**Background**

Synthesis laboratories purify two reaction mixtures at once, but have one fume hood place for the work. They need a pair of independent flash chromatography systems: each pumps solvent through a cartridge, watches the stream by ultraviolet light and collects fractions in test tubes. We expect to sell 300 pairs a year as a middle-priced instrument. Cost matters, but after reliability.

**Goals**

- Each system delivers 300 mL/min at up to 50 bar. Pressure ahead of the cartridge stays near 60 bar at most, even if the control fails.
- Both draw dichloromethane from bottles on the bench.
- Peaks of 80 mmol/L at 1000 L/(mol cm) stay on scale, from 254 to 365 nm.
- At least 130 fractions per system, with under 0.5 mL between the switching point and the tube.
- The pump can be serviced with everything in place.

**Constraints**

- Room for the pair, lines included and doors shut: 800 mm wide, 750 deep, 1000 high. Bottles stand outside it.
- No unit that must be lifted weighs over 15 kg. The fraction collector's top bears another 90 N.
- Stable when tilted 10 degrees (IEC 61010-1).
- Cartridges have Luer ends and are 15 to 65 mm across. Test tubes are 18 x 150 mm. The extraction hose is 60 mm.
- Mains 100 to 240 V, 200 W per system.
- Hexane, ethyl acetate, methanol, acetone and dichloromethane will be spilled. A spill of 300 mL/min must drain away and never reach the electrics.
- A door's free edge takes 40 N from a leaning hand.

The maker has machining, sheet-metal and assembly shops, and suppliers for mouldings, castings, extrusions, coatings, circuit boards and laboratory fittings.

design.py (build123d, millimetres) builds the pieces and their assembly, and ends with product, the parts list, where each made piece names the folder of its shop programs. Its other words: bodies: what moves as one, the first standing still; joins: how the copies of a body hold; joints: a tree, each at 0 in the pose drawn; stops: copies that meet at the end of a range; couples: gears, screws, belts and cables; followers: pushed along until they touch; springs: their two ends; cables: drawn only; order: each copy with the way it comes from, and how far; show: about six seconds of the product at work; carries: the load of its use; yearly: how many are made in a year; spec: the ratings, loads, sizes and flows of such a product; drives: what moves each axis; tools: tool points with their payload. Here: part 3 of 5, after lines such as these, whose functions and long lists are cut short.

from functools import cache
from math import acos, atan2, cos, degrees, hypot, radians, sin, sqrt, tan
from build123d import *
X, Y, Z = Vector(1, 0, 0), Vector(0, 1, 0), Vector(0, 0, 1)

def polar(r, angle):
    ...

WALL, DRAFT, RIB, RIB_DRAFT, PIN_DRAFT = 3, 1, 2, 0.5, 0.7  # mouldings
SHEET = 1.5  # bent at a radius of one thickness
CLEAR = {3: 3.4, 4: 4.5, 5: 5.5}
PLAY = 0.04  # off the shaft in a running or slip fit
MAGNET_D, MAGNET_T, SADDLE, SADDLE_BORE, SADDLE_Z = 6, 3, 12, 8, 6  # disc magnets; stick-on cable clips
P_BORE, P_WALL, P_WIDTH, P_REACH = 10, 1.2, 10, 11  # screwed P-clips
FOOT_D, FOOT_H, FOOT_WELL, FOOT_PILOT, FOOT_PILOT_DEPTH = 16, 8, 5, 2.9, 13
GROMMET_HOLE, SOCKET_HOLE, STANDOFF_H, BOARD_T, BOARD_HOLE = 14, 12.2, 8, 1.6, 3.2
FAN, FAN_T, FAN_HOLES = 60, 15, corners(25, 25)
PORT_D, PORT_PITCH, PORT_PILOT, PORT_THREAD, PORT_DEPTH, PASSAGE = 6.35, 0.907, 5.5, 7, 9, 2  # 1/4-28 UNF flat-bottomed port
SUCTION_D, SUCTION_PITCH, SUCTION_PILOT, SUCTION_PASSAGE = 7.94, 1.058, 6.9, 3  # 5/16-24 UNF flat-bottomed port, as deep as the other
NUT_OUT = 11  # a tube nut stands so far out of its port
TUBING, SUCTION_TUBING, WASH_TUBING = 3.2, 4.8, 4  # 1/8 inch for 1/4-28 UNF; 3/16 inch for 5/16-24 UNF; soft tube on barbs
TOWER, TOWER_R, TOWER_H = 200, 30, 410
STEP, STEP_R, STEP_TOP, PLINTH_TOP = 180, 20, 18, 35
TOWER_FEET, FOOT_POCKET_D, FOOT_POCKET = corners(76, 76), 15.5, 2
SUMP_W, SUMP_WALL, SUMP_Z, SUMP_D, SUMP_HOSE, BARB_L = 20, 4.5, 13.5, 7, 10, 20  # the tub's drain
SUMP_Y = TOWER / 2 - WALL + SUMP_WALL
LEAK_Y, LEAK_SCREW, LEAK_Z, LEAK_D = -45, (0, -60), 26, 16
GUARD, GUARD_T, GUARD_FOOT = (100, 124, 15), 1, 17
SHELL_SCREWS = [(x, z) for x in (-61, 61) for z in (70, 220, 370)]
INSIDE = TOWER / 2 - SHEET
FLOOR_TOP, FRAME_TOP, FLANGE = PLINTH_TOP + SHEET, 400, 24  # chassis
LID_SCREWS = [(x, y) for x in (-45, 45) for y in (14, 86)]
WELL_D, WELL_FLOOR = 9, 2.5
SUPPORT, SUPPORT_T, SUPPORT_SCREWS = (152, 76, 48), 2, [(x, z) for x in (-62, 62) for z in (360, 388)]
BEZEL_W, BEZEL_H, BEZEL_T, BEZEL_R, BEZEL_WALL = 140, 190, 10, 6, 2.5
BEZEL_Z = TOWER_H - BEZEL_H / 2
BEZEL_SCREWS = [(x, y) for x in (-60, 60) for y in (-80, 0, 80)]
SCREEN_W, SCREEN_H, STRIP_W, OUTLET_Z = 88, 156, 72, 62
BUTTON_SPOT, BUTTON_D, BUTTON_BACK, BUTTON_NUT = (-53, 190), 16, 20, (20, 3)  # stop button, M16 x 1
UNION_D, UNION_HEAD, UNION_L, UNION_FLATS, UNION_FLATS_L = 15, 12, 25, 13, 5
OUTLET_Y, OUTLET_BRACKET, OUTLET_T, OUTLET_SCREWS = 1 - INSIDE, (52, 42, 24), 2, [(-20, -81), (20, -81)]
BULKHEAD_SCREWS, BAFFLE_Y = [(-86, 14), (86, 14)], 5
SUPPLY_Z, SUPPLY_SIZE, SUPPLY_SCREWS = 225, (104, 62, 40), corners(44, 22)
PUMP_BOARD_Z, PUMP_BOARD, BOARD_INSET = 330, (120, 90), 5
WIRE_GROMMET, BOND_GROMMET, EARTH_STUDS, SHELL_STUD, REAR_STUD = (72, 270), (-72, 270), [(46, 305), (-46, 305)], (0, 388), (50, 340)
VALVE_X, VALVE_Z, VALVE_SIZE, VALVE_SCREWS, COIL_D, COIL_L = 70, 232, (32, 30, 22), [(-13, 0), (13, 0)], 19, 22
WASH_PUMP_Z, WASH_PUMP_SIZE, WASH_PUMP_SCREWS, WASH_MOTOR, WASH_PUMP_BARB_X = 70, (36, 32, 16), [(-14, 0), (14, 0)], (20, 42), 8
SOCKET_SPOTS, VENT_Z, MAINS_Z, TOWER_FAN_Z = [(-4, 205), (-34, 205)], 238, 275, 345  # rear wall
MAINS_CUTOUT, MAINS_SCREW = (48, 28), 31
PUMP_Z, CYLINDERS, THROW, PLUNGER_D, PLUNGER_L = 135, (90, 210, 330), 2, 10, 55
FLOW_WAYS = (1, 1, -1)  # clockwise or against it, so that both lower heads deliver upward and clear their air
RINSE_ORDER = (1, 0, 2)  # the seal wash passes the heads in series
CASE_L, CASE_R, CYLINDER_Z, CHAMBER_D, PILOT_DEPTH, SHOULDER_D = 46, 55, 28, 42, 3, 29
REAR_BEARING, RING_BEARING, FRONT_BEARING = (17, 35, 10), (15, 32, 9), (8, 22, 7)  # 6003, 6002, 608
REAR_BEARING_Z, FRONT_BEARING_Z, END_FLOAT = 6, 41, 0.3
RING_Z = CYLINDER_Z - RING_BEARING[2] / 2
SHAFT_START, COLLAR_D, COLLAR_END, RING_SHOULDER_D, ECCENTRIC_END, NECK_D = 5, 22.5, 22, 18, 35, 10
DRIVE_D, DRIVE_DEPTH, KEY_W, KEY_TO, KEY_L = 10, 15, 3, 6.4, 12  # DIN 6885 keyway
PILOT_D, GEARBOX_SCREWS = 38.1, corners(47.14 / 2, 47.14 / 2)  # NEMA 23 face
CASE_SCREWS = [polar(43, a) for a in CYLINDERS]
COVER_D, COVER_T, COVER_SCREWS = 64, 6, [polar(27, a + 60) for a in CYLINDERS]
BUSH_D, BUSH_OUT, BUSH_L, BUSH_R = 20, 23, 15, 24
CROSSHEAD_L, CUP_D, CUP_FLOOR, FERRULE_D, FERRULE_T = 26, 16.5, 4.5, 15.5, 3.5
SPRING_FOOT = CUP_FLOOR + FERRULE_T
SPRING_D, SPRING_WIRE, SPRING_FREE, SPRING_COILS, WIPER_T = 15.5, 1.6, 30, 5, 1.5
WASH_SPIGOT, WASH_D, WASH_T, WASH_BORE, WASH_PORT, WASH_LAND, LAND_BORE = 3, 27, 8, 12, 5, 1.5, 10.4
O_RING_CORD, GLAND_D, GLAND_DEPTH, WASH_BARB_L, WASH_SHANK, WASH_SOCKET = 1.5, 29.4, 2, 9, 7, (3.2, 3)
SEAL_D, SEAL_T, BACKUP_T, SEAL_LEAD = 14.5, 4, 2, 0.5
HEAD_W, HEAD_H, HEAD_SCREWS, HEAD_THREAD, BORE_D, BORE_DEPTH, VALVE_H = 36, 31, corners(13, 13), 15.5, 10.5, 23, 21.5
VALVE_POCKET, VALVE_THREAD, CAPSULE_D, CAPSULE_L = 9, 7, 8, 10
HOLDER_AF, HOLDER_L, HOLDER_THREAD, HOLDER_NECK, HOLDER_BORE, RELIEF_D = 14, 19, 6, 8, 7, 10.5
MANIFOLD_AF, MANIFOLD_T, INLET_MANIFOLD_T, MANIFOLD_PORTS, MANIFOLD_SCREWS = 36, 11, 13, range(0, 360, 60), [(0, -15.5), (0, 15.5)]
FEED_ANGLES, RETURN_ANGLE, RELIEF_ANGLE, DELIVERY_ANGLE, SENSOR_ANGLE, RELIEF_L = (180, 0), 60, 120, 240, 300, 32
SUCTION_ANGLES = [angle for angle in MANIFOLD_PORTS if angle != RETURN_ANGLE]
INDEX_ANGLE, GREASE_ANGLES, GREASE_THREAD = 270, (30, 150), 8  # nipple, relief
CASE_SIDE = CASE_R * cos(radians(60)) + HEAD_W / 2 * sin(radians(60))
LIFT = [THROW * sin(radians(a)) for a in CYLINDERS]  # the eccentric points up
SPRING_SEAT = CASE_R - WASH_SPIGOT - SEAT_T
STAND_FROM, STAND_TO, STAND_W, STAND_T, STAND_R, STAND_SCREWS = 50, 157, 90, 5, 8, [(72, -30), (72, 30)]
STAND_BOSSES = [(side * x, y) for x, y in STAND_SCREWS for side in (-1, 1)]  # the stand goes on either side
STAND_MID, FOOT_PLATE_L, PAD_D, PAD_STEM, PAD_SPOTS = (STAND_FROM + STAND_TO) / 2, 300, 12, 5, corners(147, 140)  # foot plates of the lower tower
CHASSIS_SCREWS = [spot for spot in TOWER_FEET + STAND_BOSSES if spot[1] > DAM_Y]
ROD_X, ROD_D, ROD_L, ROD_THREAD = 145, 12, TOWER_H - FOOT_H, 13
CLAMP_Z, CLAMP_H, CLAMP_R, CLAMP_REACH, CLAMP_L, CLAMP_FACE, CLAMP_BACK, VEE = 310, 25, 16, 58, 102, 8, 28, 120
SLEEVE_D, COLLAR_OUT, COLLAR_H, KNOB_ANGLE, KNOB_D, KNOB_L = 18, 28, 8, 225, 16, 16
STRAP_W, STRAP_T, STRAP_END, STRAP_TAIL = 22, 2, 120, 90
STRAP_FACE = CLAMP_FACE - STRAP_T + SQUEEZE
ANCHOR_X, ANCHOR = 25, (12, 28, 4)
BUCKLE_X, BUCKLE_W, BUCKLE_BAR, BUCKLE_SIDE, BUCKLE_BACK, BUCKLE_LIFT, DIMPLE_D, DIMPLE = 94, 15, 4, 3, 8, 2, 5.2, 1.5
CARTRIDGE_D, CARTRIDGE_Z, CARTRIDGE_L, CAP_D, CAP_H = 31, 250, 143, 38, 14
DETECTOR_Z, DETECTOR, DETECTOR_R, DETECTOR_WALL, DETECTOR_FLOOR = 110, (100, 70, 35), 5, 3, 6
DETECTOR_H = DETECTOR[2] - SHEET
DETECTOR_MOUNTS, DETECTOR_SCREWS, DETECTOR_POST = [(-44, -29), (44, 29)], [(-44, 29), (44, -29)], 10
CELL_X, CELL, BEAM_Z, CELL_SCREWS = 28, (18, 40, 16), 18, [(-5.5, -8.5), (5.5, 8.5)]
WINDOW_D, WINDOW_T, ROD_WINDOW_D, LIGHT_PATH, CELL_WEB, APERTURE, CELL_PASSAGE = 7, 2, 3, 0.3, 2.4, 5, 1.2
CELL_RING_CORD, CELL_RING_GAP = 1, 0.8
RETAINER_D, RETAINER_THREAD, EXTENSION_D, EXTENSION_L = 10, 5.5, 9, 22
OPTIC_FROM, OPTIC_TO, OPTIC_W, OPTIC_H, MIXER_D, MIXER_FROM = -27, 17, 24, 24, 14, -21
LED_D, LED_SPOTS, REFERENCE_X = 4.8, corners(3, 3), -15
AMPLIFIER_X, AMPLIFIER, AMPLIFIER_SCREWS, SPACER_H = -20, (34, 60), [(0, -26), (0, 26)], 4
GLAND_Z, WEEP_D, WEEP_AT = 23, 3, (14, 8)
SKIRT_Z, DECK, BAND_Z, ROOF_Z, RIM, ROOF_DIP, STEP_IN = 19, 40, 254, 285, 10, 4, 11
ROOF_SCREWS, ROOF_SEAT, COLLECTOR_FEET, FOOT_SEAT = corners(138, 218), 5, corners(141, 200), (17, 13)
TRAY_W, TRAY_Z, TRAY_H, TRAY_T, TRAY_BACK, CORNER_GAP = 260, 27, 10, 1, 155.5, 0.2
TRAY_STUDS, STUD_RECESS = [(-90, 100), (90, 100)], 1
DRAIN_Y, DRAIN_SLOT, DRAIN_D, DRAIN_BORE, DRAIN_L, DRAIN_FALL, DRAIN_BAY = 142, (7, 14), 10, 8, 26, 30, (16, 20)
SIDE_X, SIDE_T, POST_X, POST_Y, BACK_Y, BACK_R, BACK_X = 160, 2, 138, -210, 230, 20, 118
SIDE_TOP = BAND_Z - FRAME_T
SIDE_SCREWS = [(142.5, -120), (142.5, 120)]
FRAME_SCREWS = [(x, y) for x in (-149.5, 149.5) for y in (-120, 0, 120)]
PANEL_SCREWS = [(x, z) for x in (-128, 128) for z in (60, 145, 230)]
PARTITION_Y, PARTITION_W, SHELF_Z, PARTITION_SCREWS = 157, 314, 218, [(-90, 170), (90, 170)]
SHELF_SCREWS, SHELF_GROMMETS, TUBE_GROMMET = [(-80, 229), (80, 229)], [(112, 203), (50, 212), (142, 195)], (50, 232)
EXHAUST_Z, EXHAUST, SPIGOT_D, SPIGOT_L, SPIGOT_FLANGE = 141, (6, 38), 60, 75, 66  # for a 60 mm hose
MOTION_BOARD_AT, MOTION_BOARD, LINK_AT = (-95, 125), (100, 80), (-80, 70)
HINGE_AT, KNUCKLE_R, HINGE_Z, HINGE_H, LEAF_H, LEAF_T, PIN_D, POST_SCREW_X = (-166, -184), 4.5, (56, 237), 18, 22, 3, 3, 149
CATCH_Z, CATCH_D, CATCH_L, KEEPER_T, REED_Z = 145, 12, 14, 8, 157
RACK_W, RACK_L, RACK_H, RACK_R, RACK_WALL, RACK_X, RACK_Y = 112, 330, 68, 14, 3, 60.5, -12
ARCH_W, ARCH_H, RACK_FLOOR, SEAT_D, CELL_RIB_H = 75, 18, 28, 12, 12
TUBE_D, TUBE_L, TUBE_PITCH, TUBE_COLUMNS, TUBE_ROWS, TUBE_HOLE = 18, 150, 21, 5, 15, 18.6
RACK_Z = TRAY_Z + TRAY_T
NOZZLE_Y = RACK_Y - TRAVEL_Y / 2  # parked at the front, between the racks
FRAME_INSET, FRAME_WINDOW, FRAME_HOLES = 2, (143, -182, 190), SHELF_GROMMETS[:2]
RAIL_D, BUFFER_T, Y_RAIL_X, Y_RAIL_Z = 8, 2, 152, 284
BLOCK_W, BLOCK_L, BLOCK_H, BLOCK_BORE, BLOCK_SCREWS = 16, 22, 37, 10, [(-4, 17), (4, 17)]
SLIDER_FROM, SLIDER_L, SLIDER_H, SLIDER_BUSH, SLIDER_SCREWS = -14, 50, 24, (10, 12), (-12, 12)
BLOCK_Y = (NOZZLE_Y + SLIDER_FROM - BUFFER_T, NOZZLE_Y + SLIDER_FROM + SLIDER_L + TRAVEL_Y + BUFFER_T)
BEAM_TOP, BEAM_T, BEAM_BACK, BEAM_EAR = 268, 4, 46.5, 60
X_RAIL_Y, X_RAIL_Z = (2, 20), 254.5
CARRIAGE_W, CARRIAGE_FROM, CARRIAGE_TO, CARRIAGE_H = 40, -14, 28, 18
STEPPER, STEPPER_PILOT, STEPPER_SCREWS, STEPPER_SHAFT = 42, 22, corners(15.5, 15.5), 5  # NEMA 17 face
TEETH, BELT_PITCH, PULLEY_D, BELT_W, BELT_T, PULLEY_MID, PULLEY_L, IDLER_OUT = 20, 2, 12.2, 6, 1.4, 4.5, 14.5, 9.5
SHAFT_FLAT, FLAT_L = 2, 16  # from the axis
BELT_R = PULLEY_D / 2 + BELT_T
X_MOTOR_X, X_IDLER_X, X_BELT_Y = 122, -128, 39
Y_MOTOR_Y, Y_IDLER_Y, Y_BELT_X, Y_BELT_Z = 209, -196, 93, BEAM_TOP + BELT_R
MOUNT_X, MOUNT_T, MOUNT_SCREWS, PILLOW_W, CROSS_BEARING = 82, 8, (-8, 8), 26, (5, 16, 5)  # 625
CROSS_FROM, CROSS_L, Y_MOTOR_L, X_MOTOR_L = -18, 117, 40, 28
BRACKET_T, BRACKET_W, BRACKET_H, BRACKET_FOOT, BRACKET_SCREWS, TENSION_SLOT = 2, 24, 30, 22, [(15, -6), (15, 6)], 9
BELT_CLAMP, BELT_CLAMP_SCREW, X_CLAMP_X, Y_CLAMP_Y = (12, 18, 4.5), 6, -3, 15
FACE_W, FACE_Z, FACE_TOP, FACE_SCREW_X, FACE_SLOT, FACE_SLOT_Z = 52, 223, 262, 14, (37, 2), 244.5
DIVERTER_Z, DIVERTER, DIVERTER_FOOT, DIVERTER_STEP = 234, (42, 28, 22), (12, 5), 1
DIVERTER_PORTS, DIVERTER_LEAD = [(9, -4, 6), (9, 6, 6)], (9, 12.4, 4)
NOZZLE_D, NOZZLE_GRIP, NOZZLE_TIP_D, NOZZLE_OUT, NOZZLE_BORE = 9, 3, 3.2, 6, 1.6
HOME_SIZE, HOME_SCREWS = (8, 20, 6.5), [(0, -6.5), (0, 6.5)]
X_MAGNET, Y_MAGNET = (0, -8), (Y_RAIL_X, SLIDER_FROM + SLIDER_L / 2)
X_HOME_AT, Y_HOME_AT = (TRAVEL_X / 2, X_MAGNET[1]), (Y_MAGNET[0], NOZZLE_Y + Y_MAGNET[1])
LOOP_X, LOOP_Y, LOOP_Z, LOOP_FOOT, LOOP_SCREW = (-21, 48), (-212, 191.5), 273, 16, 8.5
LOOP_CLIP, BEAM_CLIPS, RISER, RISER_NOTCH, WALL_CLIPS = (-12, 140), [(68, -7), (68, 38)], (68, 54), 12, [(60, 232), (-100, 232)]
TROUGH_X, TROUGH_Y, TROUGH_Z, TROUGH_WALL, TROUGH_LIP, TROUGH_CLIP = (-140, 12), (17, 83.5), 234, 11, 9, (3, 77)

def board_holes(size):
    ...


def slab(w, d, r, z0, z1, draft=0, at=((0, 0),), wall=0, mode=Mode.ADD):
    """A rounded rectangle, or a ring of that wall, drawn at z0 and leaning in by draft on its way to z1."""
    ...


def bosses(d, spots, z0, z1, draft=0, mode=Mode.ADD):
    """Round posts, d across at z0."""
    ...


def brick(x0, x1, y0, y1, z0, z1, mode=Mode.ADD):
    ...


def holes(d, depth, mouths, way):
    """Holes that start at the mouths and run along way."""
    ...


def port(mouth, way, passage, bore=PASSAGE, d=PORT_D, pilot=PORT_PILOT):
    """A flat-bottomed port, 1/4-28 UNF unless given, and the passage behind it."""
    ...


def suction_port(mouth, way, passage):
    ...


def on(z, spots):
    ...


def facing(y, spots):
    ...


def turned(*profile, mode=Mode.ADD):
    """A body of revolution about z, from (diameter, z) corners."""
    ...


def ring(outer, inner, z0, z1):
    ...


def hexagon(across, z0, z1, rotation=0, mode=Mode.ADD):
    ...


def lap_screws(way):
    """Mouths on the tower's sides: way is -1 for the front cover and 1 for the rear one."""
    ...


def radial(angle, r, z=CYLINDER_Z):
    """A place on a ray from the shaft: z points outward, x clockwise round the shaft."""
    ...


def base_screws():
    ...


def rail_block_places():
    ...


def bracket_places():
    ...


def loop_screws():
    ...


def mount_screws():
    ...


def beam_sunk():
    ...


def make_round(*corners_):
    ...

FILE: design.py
def make_wash_pump():
    """z = 0 is the mounting face: the motor stands behind the panel, the roller head before it, with its barbs downward."""
    w, h, t = WASH_PUMP_SIZE
    with BuildPart() as pump:
        slab(w, h, 5, 0, t)
        bosses(WASH_MOTOR[0], [(0, 0)], 0, -WASH_MOTOR[1])
        with Locations(*[Plane((side * WASH_PUMP_BARB_X, -h / 2, t / 2), z_dir=-Y) for side in (-1, 1)]):
            Cylinder(1.5, WASH_BARB_L, align=(Align.CENTER, Align.CENTER, Align.MIN))
        holes(3, 7, on(0, WASH_PUMP_SCREWS), Z)
    return pump.part


def make_leak_sensor():
    """z = 0 is the underside of its lug; its face stands just over the tub's floor."""
    reach = LEAK_Y - LEAK_SCREW[1]
    with BuildPart() as sensor:
        bosses(LEAK_D, [(0, reach)], FOOT_H + WALL + 0.3 - LEAK_Z, 2)
        slab(10, reach + 5, 2, 0, 2, at=[(0, (reach - 5) / 2)])
        holes(4, 2, [(0, 0, 0)], Z)
    return sensor.part


def make_window():
    """z = 0 is the face on the O-ring; the retainer's stop lets light through the rod only."""
    tip = (LIGHT_PATH - CELL_WEB) / 2 - CELL_RING_GAP
    return make_round((0, tip), (ROD_WINDOW_D, tip), (ROD_WINDOW_D, 0), (WINDOW_D, 0), (WINDOW_D, WINDOW_T), (0, WINDOW_T))


def make_tube_nut(d=PORT_D, pilot=PORT_PILOT, tubing=TUBING, passage=PASSAGE, head=9.4):
    """Nut and ferrule, for 1/4-28 UNF and 1/8 inch tube unless given; z = 0 is the port's mouth."""
    nose, bore = pilot - 0.3, tubing + 0.1
    with BuildPart() as nut:
        turned((passage, -PORT_DEPTH), (nose, -PORT_DEPTH), (nose, -6), (d, -6), (d, 2), (head, 2), (head, NUT_OUT), (bore, NUT_OUT), (bore, -6), (passage, -6))
        with Locations((0, 0, 2)), PolarLocations(head / 2 + 0.1, 8):
            Box(1, 1, NUT_OUT, align=(Align.CENTER, Align.CENTER, Align.MIN), mode=Mode.SUBTRACT)
    return nut.part


def make_suction_nut():
    return make_tube_nut(SUCTION_D, SUCTION_PILOT, SUCTION_TUBING, SUCTION_PASSAGE, 11)


def make_gearmotor():
    face = -SHEET
    with BuildPart() as motor:
        slab(60, 60, 5, face - 6, face)
        turned((0, -92), (40, -92), (40, -84), (54, -84), (54, -42), (52, -42), (52, face), (PILOT_D, face), (PILOT_D, 2.5), (0, 2.5))
        holes(CLEAR[4], 6, on(face, GEARBOX_SCREWS), -Z)
        holes(DRIVE_D + 0.1, 12.5, [(0, 0, 2.5)], -Z)
    return motor.part


def make_gearmotor_shaft():
    with BuildPart() as shaft:
        bosses(DRIVE_D - 0.02, [(0, 0)], -10, 18)
        brick(0, KEY_TO - 0.2, 0.01 - KEY_W / 2, KEY_W / 2 - 0.01, SHAFT_START + 1, SHAFT_START + KEY_L - 1)
    return shaft.part


def make_solvent_valve():
    """z = 0 is the mounting face: the coil stands behind the panel, and both ports before it."""
    w, h, length = VALVE_SIZE
    with BuildPart() as valve:
        slab(w, h, 2, 0, length)
        bosses(COIL_D, [(0, 0)], 0, -COIL_L)
        suction_port((0, -h / 2, length / 2), Y, h / 2 + 2)
        suction_port((0, 0, length), -Z, length / 2 + 2)
        holes(3, 7, on(0, VALVE_SCREWS), Z)
    return valve.part


def make_supply():
    w, h, t = SUPPLY_SIZE
    with BuildPart() as supply:
        slab(w, h, 1, 0, t)
        with Locations((0, 0, t)), GridLocations(8, 0, 9, 1):
            Box(4, h - 16, 4, mode=Mode.SUBTRACT)
        holes(3, 6, on(0, SUPPLY_SCREWS), Z)
    return supply.part


def make_touchscreen():
    glass = BEZEL_T - BEZEL_WALL
    with BuildPart() as screen:
        slab(SCREEN_W - 0.4, SCREEN_H - 0.4, 1, glass, BEZEL_T)
        slab(100, 166, 1, 1.5, glass)
        slab(58, 90, 3, -12.5, 1.5)
    return screen.part


def make_fan():
    with BuildPart() as fan:
        slab(FAN, FAN, 4, 0, FAN_T)
        holes(FAN - 4, FAN_T, [(0, 0, 0)], Z)
        holes(CLEAR[4], FAN_T, on(0, FAN_HOLES), Z)
        bosses(24, [(0, 0)], 0, FAN_T - 1)
        with Locations((0, 0, 1)), PolarLocations(20, 4):
            Box(18, 3, 2)
        with Locations((0, 0, 8.5)), PolarLocations(18.5, 7):
            Box(16, 11, 1, rotation=(40, 0, 0))
    return fan.part


def make_mains_inlet():
    """z = 0 is the panel's outer face."""
    with BuildPart() as inlet:
        slab(2 * MAINS_SCREW + 9, 33, 3, 0, 2.5)
        slab(MAINS_CUTOUT[0] - 0.6, MAINS_CUTOUT[1] - 0.6, 1, -26, 0)
        slab(24, 17, 3, 2.5, -14, at=[(-9, 0)], mode=Mode.SUBTRACT)
        bosses(2, [(-16, -2), (-9, 2), (-2, -2)], -14, -1)
        slab(11, 19, 1, 2.5, 5, at=[(15, 0)])
        holes(CLEAR[3], 2.5, [(side * MAINS_SCREW, 0, 0) for side in (-1, 1)], Z)
    return inlet.part


def make_earth_lug():
    with BuildPart() as lug:
        bosses(8, [(0, 0)], 0, 0.8)
        brick(-2, 2, -12, 0, 0, 0.8)
        holes(4.3, 0.8, [(0, 0, 0)], Z)
    return lug.part


def make_strap():
    """Pulled tight round the cartridge from the anchor to the buckle; its tail is enough for the largest. The origin is on the rod."""
    r, y = CARTRIDGE_D / 2 + STRAP_T / 2 - 0.2, CLAMP_FACE - STRAP_T / 2
    edge = 25
    turn = degrees(atan2(y, edge) - acos(r / hypot(edge, y)))
    touch = polar(r, turn)
    left, right = (CLAMP_REACH - touch[0], touch[1]), (CLAMP_REACH + touch[0], touch[1])
    with BuildPart() as strap:
        with BuildSketch():
            with BuildLine() as path:
                FilletPolyline((CLAMP_R + 5, y), (CLAMP_REACH - edge, y), left, radius=3)
                RadiusArc(left, right, -r)
                FilletPolyline(right, (CLAMP_REACH + edge, y), (CLAMP_L, y), radius=3)
                FilletPolyline((CLAMP_L, y), (STRAP_END, y), (STRAP_END, STRAP_TAIL), radius=16)
                offset(amount=STRAP_T / 2, kind=Kind.ARC)
            make_face()
        extrude(amount=STRAP_W / 2, both=True)
        holes(CLEAR[4], 2 * STRAP_T, [(ANCHOR_X, CLAMP_FACE + 1, 0)], -Y)
    return strap.part


def make_cartridge():
    """Luer male end below, Luer lock above; the 6 % tapers are drawn straight."""
    top = CARTRIDGE_L
    return make_round((PASSAGE, -10), (4, -10), (4, -3), (8, -3), (8, 0), (CARTRIDGE_D - 4, 0), (CARTRIDGE_D, 2), (CARTRIDGE_D, top - CAP_H), (CAP_D - 2, top - CAP_H), (CAP_D - 2, top - 5), (CAP_D, top - 5),
                      (CAP_D, top), (10, top), (10, top + 9), (7.8, top + 9), (7.8, top + 16), (PASSAGE, top + 16))


def make_luer_adapter(length, socket):
    """A Luer end at z = 0, a 1/4-28 UNF port at the other."""
    with BuildPart() as adapter:
        turned((0, 0), (7, 0), (7, length - 11), (9, length - 10), (9, length), (0, length))
        port((0, 0, length), -Z, length)
        if socket:
            holes(4, socket, [(0, 0, 0)], Z)
    return adapter.part


def make_knob(d, length, head):
    with BuildPart() as knob:
        turned((0, -length), (d, -length), (d, 0), (1.8 * d, 0), (1.8 * d, 2), (head - 1, 2), (head, 3), (head, 8), (head - 2, 9), (0, 9))
        with Locations((0, 0, 2)), PolarLocations(head / 2 + 0.3, 10):
            Cylinder(1, 8, align=(Align.CENTER, Align.CENTER, Align.MIN), mode=Mode.SUBTRACT)
    return knob.part


def make_gland():
    with BuildPart() as gland:
        turned((0, -8), (12, -8), (12, 7), (15, 7), (15, 18), (12, 22), (0, 22))
        hexagon(15, 0, 3.5)
        holes(6, 30, [(0, 0, -8)], Z)
    return gland.part


def make_stepper(length):
    with BuildPart() as motor:
        slab(STEPPER, STEPPER, 0, -length, 0)
        chamfer(motor.edges().filter_by(Axis.Z), 4)
        bosses(STEPPER_PILOT, [(0, 0)], 0, 2)
        holes(STEPPER_SHAFT + 0.1, length + 2, [(0, 0, 2)], -Z)
        holes(22, length - 10, [(0, 0, -5)], -Z)
        holes(3, 5, on(0, STEPPER_SCREWS), -Z)
    return motor.part


def make_rotor(length, nose, tail):
    d = STEPPER_SHAFT - PLAY
    with BuildPart() as rotor:
        turned((0, -length - tail), (d, -length - tail), (d, 5.05 - length), (21.5, 5.05 - length), (21.5, -5.05), (d, -5.05), (d, nose), (0, nose))
        brick(SHAFT_FLAT, d, -d, d, 2.5, nose, Mode.SUBTRACT)
        if tail > 0:
            brick(SHAFT_FLAT, d, -d, d, -length - tail, -length - 2, Mode.SUBTRACT)
    return rotor.part


def make_pulley():
    """z = 0 is the middle of the belt; the hub is on +z."""
    with BuildPart() as pulley:
        turned((STEPPER_SHAFT, -PULLEY_MID), (16, -PULLEY_MID), (16, -3.5), (PULLEY_D, -3.5), (PULLEY_D, 3.5), (16, 3.5), (16, PULLEY_L - PULLEY_MID), (STEPPER_SHAFT, PULLEY_L - PULLEY_MID))
        with PolarLocations(PULLEY_D / 2, TEETH):
            Box(1.4, 1, 7, mode=Mode.SUBTRACT)
        holes(3, 8, [(0, 0, 6.8)], X)
    return pulley.part


def make_belt(centres):
    with BuildPart() as belt:
        with BuildSketch():
            SlotCenterToCenter(centres, 2 * BELT_R)
            SlotCenterToCenter(centres, PULLEY_D, mode=Mode.SUBTRACT)
        extrude(amount=BELT_W / 2, both=True)
    return belt.part


def make_coupling():
    with BuildPart() as coupling:
        ring(16, STEPPER_SHAFT, -10, 10)
        holes(3, 8, [(0, 0, z) for z in (-6, 6)], X)
    return coupling.part

def make_diverter():
    """The origin is over the nozzle. Inlet, waste and lead leave the raised right end, toward the left."""
    (w, d, h), (foot_w, foot_t), (x, inlet, z), waste = DIVERTER, DIVERTER_FOOT, DIVERTER_PORTS[0], DIVERTER_PORTS[1][1]
    gallery, floor = x + PORT_DEPTH + 1.2, PORT_DEPTH + 1.2 - h / 2
    with BuildPart() as valve:
        Box(*DIVERTER)
        brick(-w, x, foot_t - d / 2, d, DIVERTER_STEP, h, Mode.SUBTRACT)
        brick(foot_w - w / 2, x, -d, d, DIVERTER_STEP, h, Mode.SUBTRACT)
        port((0, 0, -h / 2), Z, floor + h / 2 + 1)
        for mouth in DIVERTER_PORTS:
            port(mouth, X, gallery - x + 1)
        for length, start, way in ((waste - inlet, (gallery, inlet, z), Y), (z - floor + 1, (gallery, 0, z), -Z), (gallery, (0, 0, floor), X)):
            holes(NOZZLE_BORE - 0.1, length, [start], way)
        holes(3, 6, [(side * FACE_SCREW_X, -d / 2, 0) for side in (-1, 1)], Y)
    return valve.part


def make_home_switch():
    with BuildPart() as switch:
        slab(*HOME_SIZE[:2], 1, 0, HOME_SIZE[2])
        holes(CLEAR[3] - 0.2, HOME_SIZE[2], on(0, HOME_SCREWS), Z)
    return switch.part


def make_test_tube():
    r = TUBE_D / 2
    with BuildPart() as tube:
        with BuildSketch(Plane.XZ):
            with BuildLine():
                RadiusArc((0, 0), (r, r), -r)
                Polyline((r, r), (r, TUBE_L), (r - 1, TUBE_L), (r - 1, r))
                RadiusArc((r - 1, r), (0, 1), r - 1)
                Line((0, 1), (0, 0))
            make_face()
        revolve(axis=Axis.Z)
    return tube.part


def make_pin(d, length):
    return make_round((0, 0), (d - 0.6, 0), (d, 0.3), (d, length - 0.3), (d - 0.6, length), (0, length))


def make_foot():
    return make_round((7.5, 0), (FOOT_D - 2, 0), (FOOT_D, FOOT_H), (3.6, FOOT_H), (3.6, FOOT_WELL), (7.5, FOOT_WELL))


def make_grommet():
    return make_round((10, -1.5), (16, -1.5), (17, 0), (GROMMET_HOLE, 0), (GROMMET_HOLE, SHEET), (17, SHEET), (16, SHEET + 1.5), (10, SHEET + 1.5))


def make_snap_bush(hole, t):
    return make_round((hole - 2, -1), (hole + 2, -1), (hole + 2, 0), (hole, 0), (hole, t), (hole + 0.8, t), (hole - 0.6, t + 1.5), (hole - 2, t + 1.5))


def make_link_socket(d):
    """z = 0 is the panel's outer face."""
    return make_round((0, -12), (d, -12), (d, 0), (d + 4, 0), (d + 4, 3), (d, 3), (d, 11), (0, 11))


def make_link_plug(d):
    return make_round((d, 0), (d + 3, 0), (d + 3, 10), (d + 1, 11), (d + 1, 22), (8, 30), (5, 30), (5, 22), (0, 22), (0, 8), (d, 8))


def make_pressure_sensor():
    """z = 0 is the port's mouth."""
    with BuildPart() as sensor:
        turned((0, -PORT_DEPTH), (5.2, -PORT_DEPTH), (5.2, -6), (PORT_D, -6), (PORT_D, 1), (10, 1), (10, 30), (6, 33), (0, 33))
        hexagon(11, 1, 7)
    return sensor.part


def make_can(d, length):
    """An LED or photodiode that looks along -z, with the stub of its leads."""
    return make_round((0, 0), (d, 0), (d, length), (d + 0.7, length), (d + 0.7, length + 0.4), (3, length + 0.4), (3, length + 1.2), (0, length + 1.2))


def make_stop_button():
    """z = 0 is the panel's outer face."""
    return make_round((0, -BUTTON_BACK), (BUTTON_D, -BUTTON_BACK), (BUTTON_D, 0), (24, 0), (24, 2), (14, 2), (14, 8), (28, 9), (28, 15), (24, 18), (0, 18))


def make_foot_pad():
    """z = 0 is the foot plate's underside; its stem snaps into the plate."""
    t, pad = STAND_T, FOOT_H - STAND_T
    return make_round((0, -t - 1.5), (PAD_STEM - 0.6, -t - 1.5), (PAD_STEM + 0.8, -t), (PAD_STEM, -t), (PAD_STEM, 0), (PAD_D, 0), (PAD_D - 1, pad), (0, pad))


def make_lock_ring():
    return make_round((7.8, 0), (12, 0), (13, 1), (13, 10), (12, 11), (7, 11), (7, 7), (7.8, 7))


def make_catch():
    return make_round((4, 0), (CATCH_D, 0), (CATCH_D, CATCH_L - 0.5), (CATCH_D - 1, CATCH_L), (0, CATCH_L), (0, 8), (4, 8))


def make_idler_stud():
    """z = 0 is the middle of the belt."""
    return make_round((0, -6.5), (8, -6.5), (8, -4.55), (5, -4.55), (5, 4.55), (9, 4.55), (9, IDLER_OUT), (4, IDLER_OUT), (4, IDLER_OUT + 9), (0, IDLER_OUT + 9))


def make_idler_wheel():
    return make_round((5.06, -4.5), (16, -4.5), (16, -3.5), (PULLEY_D, -3.5), (PULLEY_D, 3.5), (16, 3.5), (16, 4.5), (5.06, 4.5))


# ======== Where the pieces of one system lie: label -> (piece, places in its module) ========

def at(point, way=Z, x=None):
    """A place whose z axis points along way."""
    return Location(Plane(Vector(point), x_dir=x, z_dir=way))


def each(points, way):
    return [at(point, way) for point in points]


def within(place, points, way=Z):
    return [place * at(point, way) for point in points]


FLIP = Rot(180, 0, 0)
PUMP = at((0, 0, PUMP_Z), -Y, X)
BEZEL = at((0, -TOWER / 2, BEZEL_Z), -Y, X)
OUTLET = at((0, OUTLET_Y, OUTLET_Z), -Y, X)
BUTTON = at((BUTTON_SPOT[0], -TOWER / 2, BUTTON_SPOT[1]), -Y, X)
PUMP_PCB = at((0, STANDOFF_H, PUMP_BOARD_Z), Y, -X)
DETECTOR_AT = at((0, INSIDE, DETECTOR_Z), Y, -X)
CELL_AT = DETECTOR_AT * Pos(CELL_X, 0, BEAM_Z)
AMPLIFIER_PCB = DETECTOR_AT * Pos(AMPLIFIER_X, 0, DETECTOR_FLOOR + SPACER_H)
CLAMP = Pos(ROD_X, 0, CLAMP_Z)
KNOB = CLAMP * Pos(0, 0, CLAMP_H + COLLAR_H / 2) * Rot(0, 0, KNOB_ANGLE)
CARTRIDGE = Pos(ROD_X + CLAMP_REACH, 0, CARTRIDGE_Z)
UPPER_LUER, LOWER_LUER = CARTRIDGE * Pos(0, 0, CARTRIDGE_L + 16), CARTRIDGE * Pos(0, 0, -3) * FLIP
UPPER_LUER_L, LOWER_LUER_L = 16, 24
HEADS = [PUMP * radial(a, CASE_R) for a in CYLINDERS]
CROSSHEADS = [PUMP * radial(a, RING_BEARING[1] / 2 + lift) for a, lift in zip(CYLINDERS, LIFT)]
VALVE_SEATS = [head * at((side * (HEAD_W / 2 - VALVE_POCKET), 0, VALVE_H), X * side, Y) for head, way in zip(HEADS, FLOW_WAYS) for side in (-way, way)]  # inlet, outlet
WASH_BARBS = [head * at((side * HEAD_W / 2, 0, WASH_PORT), X * side, Y) for head in (HEADS[k] for k in RINSE_ORDER) for side in (-1, 1)]
HOLDERS = [seat * Pos(0, 0, CAPSULE_L - HOLDER_BORE) for seat in VALVE_SEATS]
MANIFOLD_Z = [CASE_L + COVER_T + z for z in (INLET_MANIFOLD_T / 2, INLET_MANIFOLD_T + MANIFOLD_T / 2)]  # inlet, outlet
MANIFOLDS = [PUMP * Pos(0, 0, z) for z in MANIFOLD_Z]
INDEX = PUMP * radial(INDEX_ANGLE, RING_BEARING[1] / 2 + THROW + 1)
VALVES = [at((side * VALVE_X, 0, VALVE_Z), -Y, X) for side in (-1, 1)]
VALVE_IN, VALVE_OUT = at((0, -VALVE_SIZE[1] / 2, VALVE_SIZE[2] / 2), -Y), Pos(0, 0, VALVE_SIZE[2])
WASH_PUMP = at((0, 0, WASH_PUMP_Z), -Y, X)
WASH_IN, WASH_OUT = (WASH_PUMP * at((side * WASH_PUMP_BARB_X, -WASH_PUMP_SIZE[1] / 2, WASH_PUMP_SIZE[2] / 2), -Y) for side in (-1, 1))
SUMP = at((0, SUMP_Y, SUMP_Z), Y, X)
CELL_PORTS = [CELL_AT * at((0, side * CELL[1] / 2, 0), Y * side) for side in (-1, 1)]
CELL_SEATS = [CELL_AT * at((side * CELL_WEB / 2, 0, 0), X * side) for side in (-1, 1)]
SOCKETS = each(facing(INSIDE, SOCKET_SPOTS), Y)  # detector, collector
EARTHS = [at(spot, -Y, X) for spot in facing(INSIDE, EARTH_STUDS)]  # the inlet's, and the one that bonds supply and covers
SHELL_EARTH = at(facing(-TOWER / 2, [SHELL_STUD])[0], Y, Z)
REAR_EARTH = at((-TOWER / 2, *REAR_STUD), X, Y)
REAR_IN = INSIDE - SHEET


def hub_port(k, angle):
    return PUMP * radial(angle, MANIFOLD_AF / 2, MANIFOLD_Z[k])


def earth_point(word, studs):
    stack = (("stud", "Earth stud", 0), ("lug", "Earth lug", SHEET), ("washer", "Toothed washer", SHEET + 0.8), ("nut", "Nut M4", SHEET + 1.3))
    return {f"{word} {label}": (piece, [stud * Pos(0, 0, z) for stud in studs]) for label, piece, z in stack}


TOWER_PLACES = {
    "plinth": ("Plinth", [Pos()]),
    "tower feet": ("Foot", each(on(0, TOWER_FEET), Z)),
    "tower foot screws": ("Tapping screw 3.5x13", each(on(FOOT_WELL, TOWER_FEET), -Z)),
    "stand inserts": ("Insert M4", each(on(FOOT_H, STAND_BOSSES), -Z)),
    "sump barb": ("Drain barb", [SUMP]),
    "leak sensor": ("Leak sensor", [Pos(*LEAK_SCREW, LEAK_Z)]),
    "leak screw": ("Tapping screw 3.5x13", [Pos(*LEAK_SCREW, LEAK_Z + 2)]),
    "chassis": ("Chassis", [Pos()]),
    "chassis nuts M4": ("Clinch nut M4", each(on(PLINTH_TOP, BULKHEAD_SCREWS), -Z)
                        + each(on(FRAME_TOP - SHEET, LID_SCREWS[1::2]), -Z) + each([(x, INSIDE, TOWER_FAN_Z + z) for x, z in FAN_HOLES], Y)),
    "chassis nuts M3": ("Clinch nut M3", each(facing(REAR_IN, [*SHELL_SCREWS, (-MAINS_SCREW, MAINS_Z), (MAINS_SCREW, MAINS_Z), *[(-x, DETECTOR_Z + y) for x, y in DETECTOR_MOUNTS]]), -Y)),
    **earth_point("earth", EARTHS),
    **earth_point("shell earth", [SHELL_EARTH]),
    **earth_point("rear earth", [REAR_EARTH]),
    "chassis screws": ("Tapping screw 3.5x13", each(on(FLOOR_TOP, CHASSIS_SCREWS), Z)),
    "solvent valves": ("Solvent valve", VALVES),
    "valve screws": ("Button screw M3x6", [valve * at((x, y, -SHEET), -Z) for valve in VALVES for x, y in VALVE_SCREWS]),
    "wash pump": ("Wash pump", [WASH_PUMP]),
    "wash pump screws": ("Button screw M3x6", within(WASH_PUMP, on(-SHEET, WASH_PUMP_SCREWS), -Z)),
    "valve nuts": ("Suction nut", [valve * end for valve in VALVES for end in (VALVE_IN, VALVE_OUT)]),
    "tower fan": ("Fan", [at((0, REAR_IN - FAN_T, TOWER_FAN_Z), Y, X)]),
    "tower fan screws": ("Cap screw M4x20", each([(x, REAR_IN - FAN_T, TOWER_FAN_Z + z) for x, z in FAN_HOLES], -Y)),
    "mains inlet": ("Mains inlet", [at((0, INSIDE, MAINS_Z), Y, -X)]),
    "mains screws": ("Button screw M3x6", each([(side * MAINS_SCREW, INSIDE + 2.5, MAINS_Z) for side in (-1, 1)], Y)),
    "detector socket": ("Detector socket", SOCKETS[:1]),
    "detector socket nut": ("Panel nut M8", [SOCKETS[0] * Pos(0, 0, -SHEET) * FLIP]),
    "detector plug": ("Detector plug", [SOCKETS[0] * Pos(0, 0, 3)]),
    "tower socket": ("Link socket", SOCKETS[1:]),
    "tower socket nut": ("Panel nut M12", [SOCKETS[1] * Pos(0, 0, -SHEET) * FLIP]),
    "tower plug": ("Link plug", [SOCKETS[1] * Pos(0, 0, 3)]),
    "bulkhead": ("Bulkhead", [Pos()]),
    "bulkhead nuts": ("Clinch nut M4", each(on(FRAME_TOP - SHEET, LID_SCREWS[::2]), -Z)),
    "lap nuts": ("Clinch nut M3", [at((x / abs(x) * REAR_IN, y, z), -X * x) for x, y, z in lap_screws(-1) + lap_screws(1)]),
    "support nuts": ("Clinch nut M3", each(facing(SHEET, SUPPORT_SCREWS), Y)),
    "lid support": ("Lid support", [Pos()]),
    "support screws": ("Button screw M3x6", each(facing(-SUPPORT_T, SUPPORT_SCREWS), -Y)),
    "bulkhead standoffs": ("Standoff", each([(x, 0, PUMP_BOARD_Z + z) for x, z in board_holes(PUMP_BOARD)], Y)),
    "bulkhead grommets": ("Grommet", each(facing(0, [WIRE_GROMMET, BOND_GROMMET]), Y)),
    "bulkhead screws": ("Button screw M4x8", each(on(FLOOR_TOP + SHEET, BULKHEAD_SCREWS), Z)),
    "supply": ("Power supply", [at((0, SHEET, SUPPLY_Z), Y, -X)]),
    "supply screws": ("Button screw M3x6", each([(x, 0, SUPPLY_Z + z) for x, z in SUPPLY_SCREWS], -Y)),
    "pump board": ("Pump board", [PUMP_PCB]),
    "pump board screws": ("Button screw M3x6", within(PUMP_PCB, on(BOARD_T, board_holes(PUMP_BOARD)))),
    "crankcase": ("Crankcase", [PUMP]),
    "case screws": ("Button screw M4x10", within(PUMP, on(-SHEET, CASE_SCREWS), -Z)),
    "grease nipple": ("Grease nipple", [PUMP * radial(GREASE_ANGLES[0], CASE_SIDE)]),
    "grease relief": ("Grease relief", [PUMP * radial(GREASE_ANGLES[1], CASE_SIDE)]),
    "shaft": ("Eccentric shaft", [PUMP]),
    "rear inner": ("Rear bearing inner", [PUMP * Pos(0, 0, REAR_BEARING_Z)]),
    "rear outer": ("Rear bearing outer", [PUMP * Pos(0, 0, REAR_BEARING_Z)]),
    "ring inner": ("Eccentric bearing inner", [PUMP * Pos(0, THROW, RING_Z)]),
    "ring outer": ("Eccentric bearing outer", [PUMP * Pos(0, THROW, RING_Z)]),
    "circlip": ("Circlip", [PUMP * Pos(0, THROW, RING_Z + RING_BEARING[2] + 0.05)]),
    "front inner": ("Front bearing inner", [PUMP * Pos(0, 0, FRONT_BEARING_Z)]),
    "front outer": ("Front bearing outer", [PUMP * Pos(0, 0, FRONT_BEARING_Z)]),
    "cover": ("Bearing cover", [PUMP]),
    "cover screws": ("Cap screw M4x12", within(PUMP, on(CASE_L + COVER_T, COVER_SCREWS))),
    "bushes": ("Crosshead bush", [PUMP * radial(a, BUSH_R) for a in CYLINDERS]),
    "crossheads": ("Crosshead", CROSSHEADS),
    "plungers": ("Plunger", [place * Pos(0, 0, CUP_FLOOR) for place in CROSSHEADS]),
    "top spring": ("Top return spring", [CROSSHEADS[0] * Pos(0, 0, SPRING_FOOT)]),
    "springs": ("Return spring", [place * Pos(0, 0, SPRING_FOOT) for place in CROSSHEADS[1:]]),
    "wipers": ("Wiper", [PUMP * radial(a, SPRING_SEAT - WIPER_T) for a in CYLINDERS]),
    "spring seats": ("Spring seat", [PUMP * radial(a, SPRING_SEAT) for a in CYLINDERS]),
    "wash seals": ("Plunger seal", [head * Pos(0, 0, -WASH_SPIGOT) for head in HEADS]),
    "wash rings": ("Wash ring", HEADS),
    "wash O-rings": ("O-ring", [head * Pos(0, 0, GLAND_DEPTH / 2) for head in HEADS]),
    "backup rings": ("Backup ring", [head * Pos(0, 0, WASH_T) for head in HEADS]),
    "main seals": ("Plunger seal", [head * Pos(0, 0, WASH_T + BACKUP_T) for head in HEADS]),
    "heads": ("Pump head", HEADS),
    "wash barbs": ("Wash barb", WASH_BARBS),
    "head screws": ("Cap screw M4x45", [place for head in HEADS for place in within(head, on(HEAD_H, HEAD_SCREWS))]),
    "inlet valves": ("Check valve", [seat * Pos(0, 0, CAPSULE_L) * FLIP for seat in VALVE_SEATS[::2]]),
    "outlet valves": ("Check valve", VALVE_SEATS[1::2]),
    "inlet holders": ("Inlet holder", HOLDERS[::2]),
    "outlet holders": ("Valve holder", HOLDERS[1::2]),
    "inlet nuts": ("Suction nut", [holder * Pos(0, 0, HOLDER_L) for holder in HOLDERS[::2]]),
    "outlet nuts": ("Pressure nut", [holder * Pos(0, 0, HOLDER_L) for holder in HOLDERS[1::2]]),
    "inlet manifold": ("Inlet manifold", MANIFOLDS[:1]),
    "outlet manifold": ("Manifold", MANIFOLDS[1:]),
    "manifold screws": ("Button screw M3x30", within(PUMP, on(MANIFOLD_Z[1] + MANIFOLD_T / 2, MANIFOLD_SCREWS))),
    "feed nuts": ("Suction nut", [hub_port(0, a) for a in SUCTION_ANGLES]),
    "delivery nuts": ("Pressure nut", [hub_port(1, a) for a in (*[c - 30 * way for c, way in zip(CYLINDERS, FLOW_WAYS)], DELIVERY_ANGLE)]),
    "relief valve": ("Relief valve", [hub_port(1, RELIEF_ANGLE)]),
    "return nuts": ("Tube nut", [hub_port(1, RELIEF_ANGLE) * Pos(0, 0, RELIEF_L), hub_port(0, RETURN_ANGLE)]),
    "pressure sensor": ("Pressure sensor", [hub_port(1, SENSOR_ANGLE)]),
    "index sensor": ("Index sensor", [INDEX]),
    "index nut": ("Lock nut M5", [PUMP * radial(INDEX_ANGLE, CASE_SIDE)]),
    "gearmotor": ("Gearmotor", [PUMP]),
    "gearmotor shaft": ("Gearmotor shaft", [PUMP]),
    "gearmotor screws": ("Cap screw M4x16", within(PUMP, on(-SHEET - 6, GEARBOX_SCREWS), -Z)),
    "shell": ("Tower shell", [Pos()]),
    "stop button": ("Stop button", [BUTTON]),
    "stop button nut": ("Stop button nut", [BUTTON * Pos(0, 0, -SHEET) * FLIP]),
    "bezel": ("Bezel", [BEZEL]),
    "screen": ("Touchscreen", [BEZEL]),
    "screen guard": ("Screen guard", [Pos()]),
    "bezel screws": ("Tapping screw 2.2x6.5", within(BEZEL, [(x, y, -SHEET - GUARD_T * (y == 0)) for x, y in BEZEL_SCREWS], -Z)),
    "outlet bracket": ("Outlet bracket", [Pos()]),
    "outlet screws": ("Tapping screw 3.5x13", each(on(PLINTH_TOP + OUTLET_T, OUTLET_SCREWS), Z)),
    "union": ("Outlet union", [OUTLET]),
    "union nut": ("Panel nut M12", [OUTLET * Pos(0, 0, -OUTLET_T) * FLIP]),
    "union tube nuts": ("Pressure nut", [OUTLET * Pos(0, 0, UNION_HEAD), OUTLET * Pos(0, 0, UNION_HEAD - UNION_L) * FLIP]),
    "shell screws": ("Button screw M3x6", [at(mouth, X * mouth[0]) for mouth in lap_screws(-1)]),
    "rear cover": ("Rear cover", [Pos()]),
    "rear cover screws": ("Button screw M3x6", each(facing(TOWER / 2, SHELL_SCREWS), Y) + [at(mouth, X * mouth[0]) for mouth in lap_screws(1)]),
    "lid": ("Tower lid", [Pos()]),
    "lid screws": ("Button screw M4x8", each(on(FRAME_TOP + WELL_FLOOR, LID_SCREWS), Z)),
    "detector case": ("Detector case", [DETECTOR_AT]),
    "optical block": ("Optical block", [CELL_AT]),
    "LEDs": ("UV LED", within(CELL_AT, [(MIXER_FROM, y, z) for y, z in LED_SPOTS], -X)),
    "reference diode": ("Reference photodiode", within(CELL_AT, [(REFERENCE_X, -OPTIC_W / 2 + 5, 0)], -Y)),
    "sample diode": ("Sample photodiode", within(CELL_AT, [(OPTIC_TO - 6, 0, 0)], X)),
    "cell": ("Flow cell", [CELL_AT]),
    "cell O-rings": ("Cell O-ring", [seat * Pos(0, 0, CELL_RING_GAP / 2) for seat in CELL_SEATS]),
    "windows": ("Cell window", [seat * Pos(0, 0, CELL_RING_GAP) for seat in CELL_SEATS]),
    "retainers": ("Window retainer", CELL_SEATS),
    "extensions": ("Port extension", CELL_PORTS),
    "cell nuts": ("Tube nut", [mouth * Pos(0, 0, EXTENSION_L) for mouth in CELL_PORTS]),
    "cell screws": ("Cap screw M3x25", within(CELL_AT, on(CELL[2] / 2, CELL_SCREWS))),
    "spacers": ("Board spacer", within(AMPLIFIER_PCB, on(-SPACER_H, AMPLIFIER_SCREWS))),
    "amplifier": ("Amplifier board", [AMPLIFIER_PCB]),
    "amplifier screws": ("Button screw M3x10", within(AMPLIFIER_PCB, on(BOARD_T, AMPLIFIER_SCREWS))),
    "gland": ("Cable gland", [DETECTOR_AT * at((AMPLIFIER_X, DETECTOR[1] / 2, GLAND_Z), Y, X)]),
    "gland nut": ("Gland nut", [DETECTOR_AT * at((AMPLIFIER_X, DETECTOR[1] / 2 - DETECTOR_WALL, GLAND_Z), -Y, X)]),
    "detector cover": ("Detector cover", [DETECTOR_AT * Pos(0, 0, DETECTOR_H)]),
    "detector screws": ("Button screw M3x8", within(DETECTOR_AT, on(DETECTOR[2], DETECTOR_SCREWS))),
    "detector mounts": ("Cap screw M3x40", within(DETECTOR_AT, on(DETECTOR[2], DETECTOR_MOUNTS))),
    "stand plate": ("Stand plate", [Pos(0, 0, FOOT_H - STAND_T)]),
    "foot plates": ("Foot plate", [Rot(0, 0, turn) * Pos(STAND_MID, 0, FOOT_H - STAND_T) for turn in (0, 180)]),
    "foot pads": ("Foot pad", each(on(FOOT_H - STAND_T, PAD_SPOTS), -Z)),
    "left plate screws": ("Countersunk screw M4x12", each(on(FOOT_H - STAND_T, [(-x, y) for x, y in STAND_SCREWS]), -Z)),
    "stand screws": ("Countersunk screw M4x12", each(on(FOOT_H - STAND_T, STAND_SCREWS), -Z)),
    "rod": ("Stand rod", [Pos(ROD_X, 0, FOOT_H)]),
    "rod screw": ("Countersunk screw M5x16", [at((ROD_X, 0, FOOT_H - STAND_T), -Z)]),
    "clamp": ("Clamp block", [CLAMP]),
    "sleeve": ("Clamp sleeve", [CLAMP * Rot(0, 0, KNOB_ANGLE)]),
    "knob": ("Thumb screw M5", [KNOB * at((ROD_D / 2 + KNOB_L, 0, 0), X)]),
    "strap": ("Strap", [CLAMP * Pos(0, 0, CLAMP_H / 2)]),
    "anchor": ("Strap anchor", [CLAMP * at((ANCHOR_X, STRAP_FACE, CLAMP_H / 2), -Y, X)]),
    "strap screw": ("Strap screw", within(CLAMP, [(ANCHOR_X, STRAP_FACE - ANCHOR[2], CLAMP_H / 2)], -Y)),
    "buckle": ("Buckle", [CLAMP * at((BUCKLE_X - BUCKLE_W / 2, 0, CLAMP_H / 2), X, -Z)]),
    "strap knob": ("Thumb screw M5", within(CLAMP, [(BUCKLE_X, CLAMP_BACK - DIMPLE + KNOB_L, CLAMP_H / 2)], Y)),
    "cartridge": ("Cartridge", [CARTRIDGE]),
    "luer lock": ("Luer lock ring", [CARTRIDGE * Pos(0, 0, CARTRIDGE_L + 9)]),
    "upper luer": ("Male Luer adapter", [UPPER_LUER]),
    "lower luer": ("Female Luer adapter", [LOWER_LUER]),
    "upper luer nut": ("Pressure nut", [UPPER_LUER * Pos(0, 0, UPPER_LUER_L)]),
    "lower luer nut": ("Tube nut", [LOWER_LUER * Pos(0, 0, LOWER_LUER_L)]),
}

BEAM = Pos(0, NOZZLE_Y, BEAM_TOP - BEAM_T)
CARRIAGE = Pos(0, NOZZLE_Y, X_RAIL_Z)
DIVERTER_AT = Pos(0, NOZZLE_Y, DIVERTER_Z)
RACKS = [Pos(side * RACK_X, RACK_Y, RACK_Z) for side in (-1, 1)]
TUBE_Z = RACK_FLOOR - TUBE_D / 2 + sqrt(TUBE_D**2 - SEAT_D**2) / 2
MOTION_PCB = at((MOTION_BOARD_AT[0], PARTITION_Y + STANDOFF_H, MOTION_BOARD_AT[1]), Y, -X)
EXHAUST_AT = at((0, PARTITION_Y + SHEET, EXHAUST_Z), Y, X)
LINK = at((LINK_AT[0], BACK_Y + SHEET, LINK_AT[1]), Y)
Y_MOTOR = at((MOUNT_T - MOUNT_X, Y_MOTOR_Y, Y_BELT_Z), -X, -Y)
PILLOW = at((MOUNT_X - MOUNT_T, Y_MOTOR_Y, Y_BELT_Z), X, Y)
COUPLING = at((CROSS_FROM - 1, Y_MOTOR_Y, Y_BELT_Z), X, Z)
X_MOTOR = Pos(X_MOTOR_X, NOZZLE_Y + X_BELT_Y, BEAM_TOP) * FLIP
Y_PULLEYS = [at((side * Y_BELT_X, Y_MOTOR_Y, Y_BELT_Z), -X * side, Z) for side in (-1, 1)]
X_PULLEY = at((X_MOTOR_X, NOZZLE_Y + X_BELT_Y, X_RAIL_Z), Z, Y)
Y_IDLERS = [at((side * Y_BELT_X, Y_IDLER_Y, Y_BELT_Z), -X * side) for side in (-1, 1)]
X_IDLER = at((X_IDLER_X, NOZZLE_Y + X_BELT_Y, X_RAIL_Z))
X_CLAMP = CARRIAGE * at((X_CLAMP_X, X_BELT_Y - BELT_R, 0), Y, -X)
Y_CLAMPS = [Pos(side * Y_BELT_X, NOZZLE_Y + Y_CLAMP_Y, BEAM_TOP) * Rot(0, 0, 90) for side in (-1, 1)]
CLAMP_SCREW_SPOTS = [(0, side * BELT_CLAMP_SCREW, BELT_CLAMP[2]) for side in (-1, 1)]
X_HOME, Y_HOME = BEAM * Pos(*X_HOME_AT, BEAM_T) * Rot(0, 0, 90), Pos(*Y_HOME_AT, BAND_Z)
DIVERTER_NUTS = within(DIVERTER_AT, DIVERTER_PORTS, -X)  # inlet, waste
STUD_CLIPS = [Pos(LOOP_CLIP[0] + P_REACH, LOOP_CLIP[1], LOOP_Z + SHEET), Pos(TROUGH_CLIP[0], NOZZLE_Y + TROUGH_CLIP[1] - P_REACH, TROUGH_Z + SHEET) * Rot(0, 0, -90)]
SPOUT = at((0, DRAIN_Y, TRAY_Z), (0, *polar(1, -DRAIN_FALL)), (0, *polar(1, 90 - DRAIN_FALL)))
TRAY_LUG, BOND_LUG = at((*TRAY_STUDS[1], TRAY_Z - WALL - 0.8), -Z, X), at((*PARTITION_SCREWS[1], DECK - WALL), -Z, -Y)


def side_nuts(side):
    return (each([(x, y, SIDE_TOP - SIDE_T) for x, y in FRAME_SCREWS if x * side > 0], -Z) + each([(x, BACK_Y - SIDE_T, z) for x, z in PANEL_SCREWS if x * side > 0], -Y),
            each([(side * x, y, DECK + SIDE_T) for x, y in SIDE_SCREWS], Z) + each([(-POST_SCREW_X, POST_Y + SIDE_T, z) for z in HINGE_Z if side < 0], Y))


def stud_clip(word, clip):
    stack = (("stud", "Clip stud", -SHEET), ("clip", "P-clip", 0), ("clip nut", "Nut M3", 2 * P_WALL))
    return {f"{word} {label}": (piece, [clip * Pos(0, 0, z)]) for label, piece, z in stack}


def set_screw(hub, z):
    return hub * at((SHAFT_FLAT + 5, 0, z), X)


COLLECTOR_PLACES = {
    "base": ("Collector base", [Pos()]),
    "collector feet": ("Foot", each(on(0, COLLECTOR_FEET), Z)),
    "collector foot screws": ("Tapping screw 3.5x13", each(on(FOOT_WELL, COLLECTOR_FEET), -Z)),
    "left wall": ("Left wall", [Pos()]),
    "left nuts M3": ("Clinch nut M3", side_nuts(-1)[0]),
    "left nuts M4": ("Clinch nut M4", side_nuts(-1)[1]),
    "right wall": ("Right wall", [Pos()]),
    "right nuts M3": ("Clinch nut M3", side_nuts(1)[0]),
    "right nuts M4": ("Clinch nut M4", side_nuts(1)[1]),
    "catch": ("Door catch", [at((POST_SCREW_X, POST_Y, CATCH_Z), -Y)]),
    "reed bush": ("Small snap bush", [at((POST_SCREW_X, POST_Y, REED_Z), Y)]),
    "catch screw": ("Button screw M4x8", [at((POST_SCREW_X, POST_Y + SIDE_T, CATCH_Z), Y)]),
    "partition": ("Partition", [Pos()]),
    "partition nuts M4": ("Clinch nut M4", each(on(DECK + SHEET, PARTITION_SCREWS), Z) + within(EXHAUST_AT, on(-SHEET, FAN_HOLES), -Z)),
    "partition nuts M3": ("Clinch nut M3", each(facing(BACK_Y - SHEET, SHELF_SCREWS), -Y)),
    "partition standoffs": ("Standoff", within(MOTION_PCB, on(-STANDOFF_H, board_holes(MOTION_BOARD)))),
    "shelf grommets": ("Grommet", each(on(SHELF_Z - SHEET, SHELF_GROMMETS), Z)),
    "motion board": ("Motion board", [MOTION_PCB]),
    "motion board screws": ("Button screw M3x6", within(MOTION_PCB, on(BOARD_T, board_holes(MOTION_BOARD)))),
    "exhaust fan": ("Fan", [EXHAUST_AT]),
    "spigot": ("Exhaust spigot", [EXHAUST_AT * Pos(0, 0, FAN_T)]),
    "exhaust screws": ("Cap screw M4x22", within(EXHAUST_AT, on(FAN_T + WALL, FAN_HOLES))),
    "bond lug": ("Earth lug", [BOND_LUG]),
    "base screws": ("Button screw M4x8", each(on(DECK - WALL, base_screws()[:-1]), -Z) + [BOND_LUG * Pos(0, 0, 0.8)]),
    "wall clips": ("Cable clip", [at((SIDE_X - SIDE_T, y, z), -X, Z) for y, z in WALL_CLIPS]),
    "rear panel": ("Rear panel", [Pos()]),
    "panel grommet": ("Grommet", [at((TUBE_GROMMET[0], BACK_Y, TUBE_GROMMET[1]), Y)]),
    "collector socket": ("Link socket", [LINK]),
    "collector socket nut": ("Panel nut M12", [LINK * Pos(0, 0, -SHEET) * FLIP]),
    "collector plug": ("Link plug", [LINK * Pos(0, 0, 3)]),
    "panel screws": ("Button screw M3x6", each(facing(BACK_Y + SHEET, PANEL_SCREWS + SHELF_SCREWS), Y)),
    "frame": ("Gantry frame", [Pos(0, 0, SIDE_TOP)]),
    "frame bushes": ("Snap bush", each(on(BAND_Z, FRAME_HOLES), -Z)),
    "frame screws": ("Button screw M3x8", each(on(BAND_Z, FRAME_SCREWS), Z)),
    "Y home": ("Home switch", [Y_HOME]),
    "Y home screws": ("Button screw M3x10", within(Y_HOME, on(HOME_SIZE[2], HOME_SCREWS))),
    "loop shelf": ("Loop shelf", [Pos()]),
    "loop screws": ("Button screw M3x6", each(on(BAND_Z + SHEET, loop_screws()), Z)),
    **stud_clip("loop", STUD_CLIPS[0]),
    "rail blocks": ("Rail block", rail_block_places()),
    "rail block screws": ("Cap screw M3x40", [place for block in rail_block_places() for place in within(block, on(BLOCK_H, BLOCK_SCREWS))]),
    "Y rails": ("Y rail", each([(side * Y_RAIL_X, sum(BLOCK_Y) / 2, Y_RAIL_Z) for side in (-1, 1)], Y)),
    "Y buffers": ("Buffer", [at((side * Y_RAIL_X, y, Y_RAIL_Z), way) for y, way in zip(BLOCK_Y, (Y, -Y)) for side in (-1, 1)]),
    "motor mount": ("Motor mount", [Y_MOTOR]),
    "pillow block": ("Pillow block", [PILLOW]),
    "mount screws": ("Button screw M3x10", each(on(SIDE_TOP, mount_screws()), -Z)),
    "Y motor": ("Y motor", [Y_MOTOR]),
    "Y rotor": ("Y motor rotor", [at(Y_MOTOR.position, -X, Z)]),
    "Y motor screws": ("Button screw M3x12", within(Y_MOTOR, on(MOUNT_T, STEPPER_SCREWS))),
    "coupling": ("Coupling", [COUPLING]),

    "cross shaft": ("Cross shaft", [at((CROSS_FROM, Y_MOTOR_Y, Y_BELT_Z), X, Z)]),
    "cross inner": ("Cross bearing inner", [PILLOW * Pos(0, 0, MOUNT_T - CROSS_BEARING[2])]),
    "cross outer": ("Cross bearing outer", [PILLOW * Pos(0, 0, MOUNT_T - CROSS_BEARING[2])]),
    "Y pulleys": ("Pulley", Y_PULLEYS),
    "Y set screws": ("Set screw M3x5", [set_screw(pulley, 6.8) for pulley in Y_PULLEYS] + [set_screw(COUPLING, z) for z in (-6, 6)]),
    "brackets": ("Idler bracket", bracket_places()),
    "bracket screws": ("Button screw M3x6", [place for bracket in bracket_places() for place in within(bracket, on(BRACKET_T, BRACKET_SCREWS))]),
    "Y studs": ("Idler stud", Y_IDLERS),
    "Y idlers": ("Idler wheel", Y_IDLERS),
    "Y stud nuts": ("Lock nut M4", [idler * Pos(0, 0, IDLER_OUT + BRACKET_T) for idler in Y_IDLERS]),
    "Y belts": ("Y belt", [at((side * Y_BELT_X, (Y_MOTOR_Y + Y_IDLER_Y) / 2, Y_BELT_Z), X, Y) for side in (-1, 1)]),
    "beam": ("Beam", [BEAM]),
    "slider": ("Slider", [Pos(-Y_RAIL_X, NOZZLE_Y + SLIDER_FROM + SLIDER_L / 2, BEAM_TOP)]),
    "floating slider": ("Floating slider", [Pos(Y_RAIL_X, NOZZLE_Y + SLIDER_FROM + SLIDER_L / 2, BEAM_TOP)]),
    "slider bushes": ("Slider bush", [at((-Y_RAIL_X, NOZZLE_Y + SLIDER_FROM + SLIDER_L / 2 + end * (SLIDER_L / 2 - SLIDER_BUSH[1]), Y_RAIL_Z), Y * end) for end in (-1, 1)]),
    "slider screws": ("Countersunk screw M3x10", within(BEAM, on(0, beam_sunk()[:4]), -Z)),
    "X motor": ("X motor", [X_MOTOR]),
    "X rotor": ("X motor rotor", [at(X_MOTOR.position, -Z, Y)]),
    "X motor screws": ("Countersunk screw M3x8", within(BEAM, on(0, beam_sunk()[4:]), -Z)),
    "X pulley": ("Pulley", [X_PULLEY]),
    "X set screw": ("Set screw M3x5", [set_screw(X_PULLEY, 6.8)]),
    "X stud": ("Idler stud", [X_IDLER]),
    "X idler": ("Idler wheel", [X_IDLER]),
    "X stud nut": ("Lock nut M4", [X_IDLER * Pos(0, 0, IDLER_OUT + BEAM_T)]),
    "X belt": ("X belt", [Pos((X_MOTOR_X + X_IDLER_X) / 2, NOZZLE_Y + X_BELT_Y, X_RAIL_Z)]),
    "X home": ("Home switch", [X_HOME]),
    "X home screws": ("Button screw M3x10", within(X_HOME, on(HOME_SIZE[2], HOME_SCREWS))),
    "Y magnet": ("Magnet", [BEAM * Pos(*Y_MAGNET)]),
    "X magnet": ("Magnet", [CARRIAGE * Pos(*X_MAGNET, CARRIAGE_H / 2 - MAGNET_T)]),
    "beam clips": ("P-clip", [BEAM * Pos(x + P_REACH, y, BEAM_T) for x, y in BEAM_CLIPS]),
    "beam clip screws": ("Button screw M3x6", within(BEAM, [(x + P_REACH, y, BEAM_T + 2 * P_WALL) for x, y in BEAM_CLIPS])),
    "trough": ("Tube trough", [Pos(0, NOZZLE_Y, 0)]),
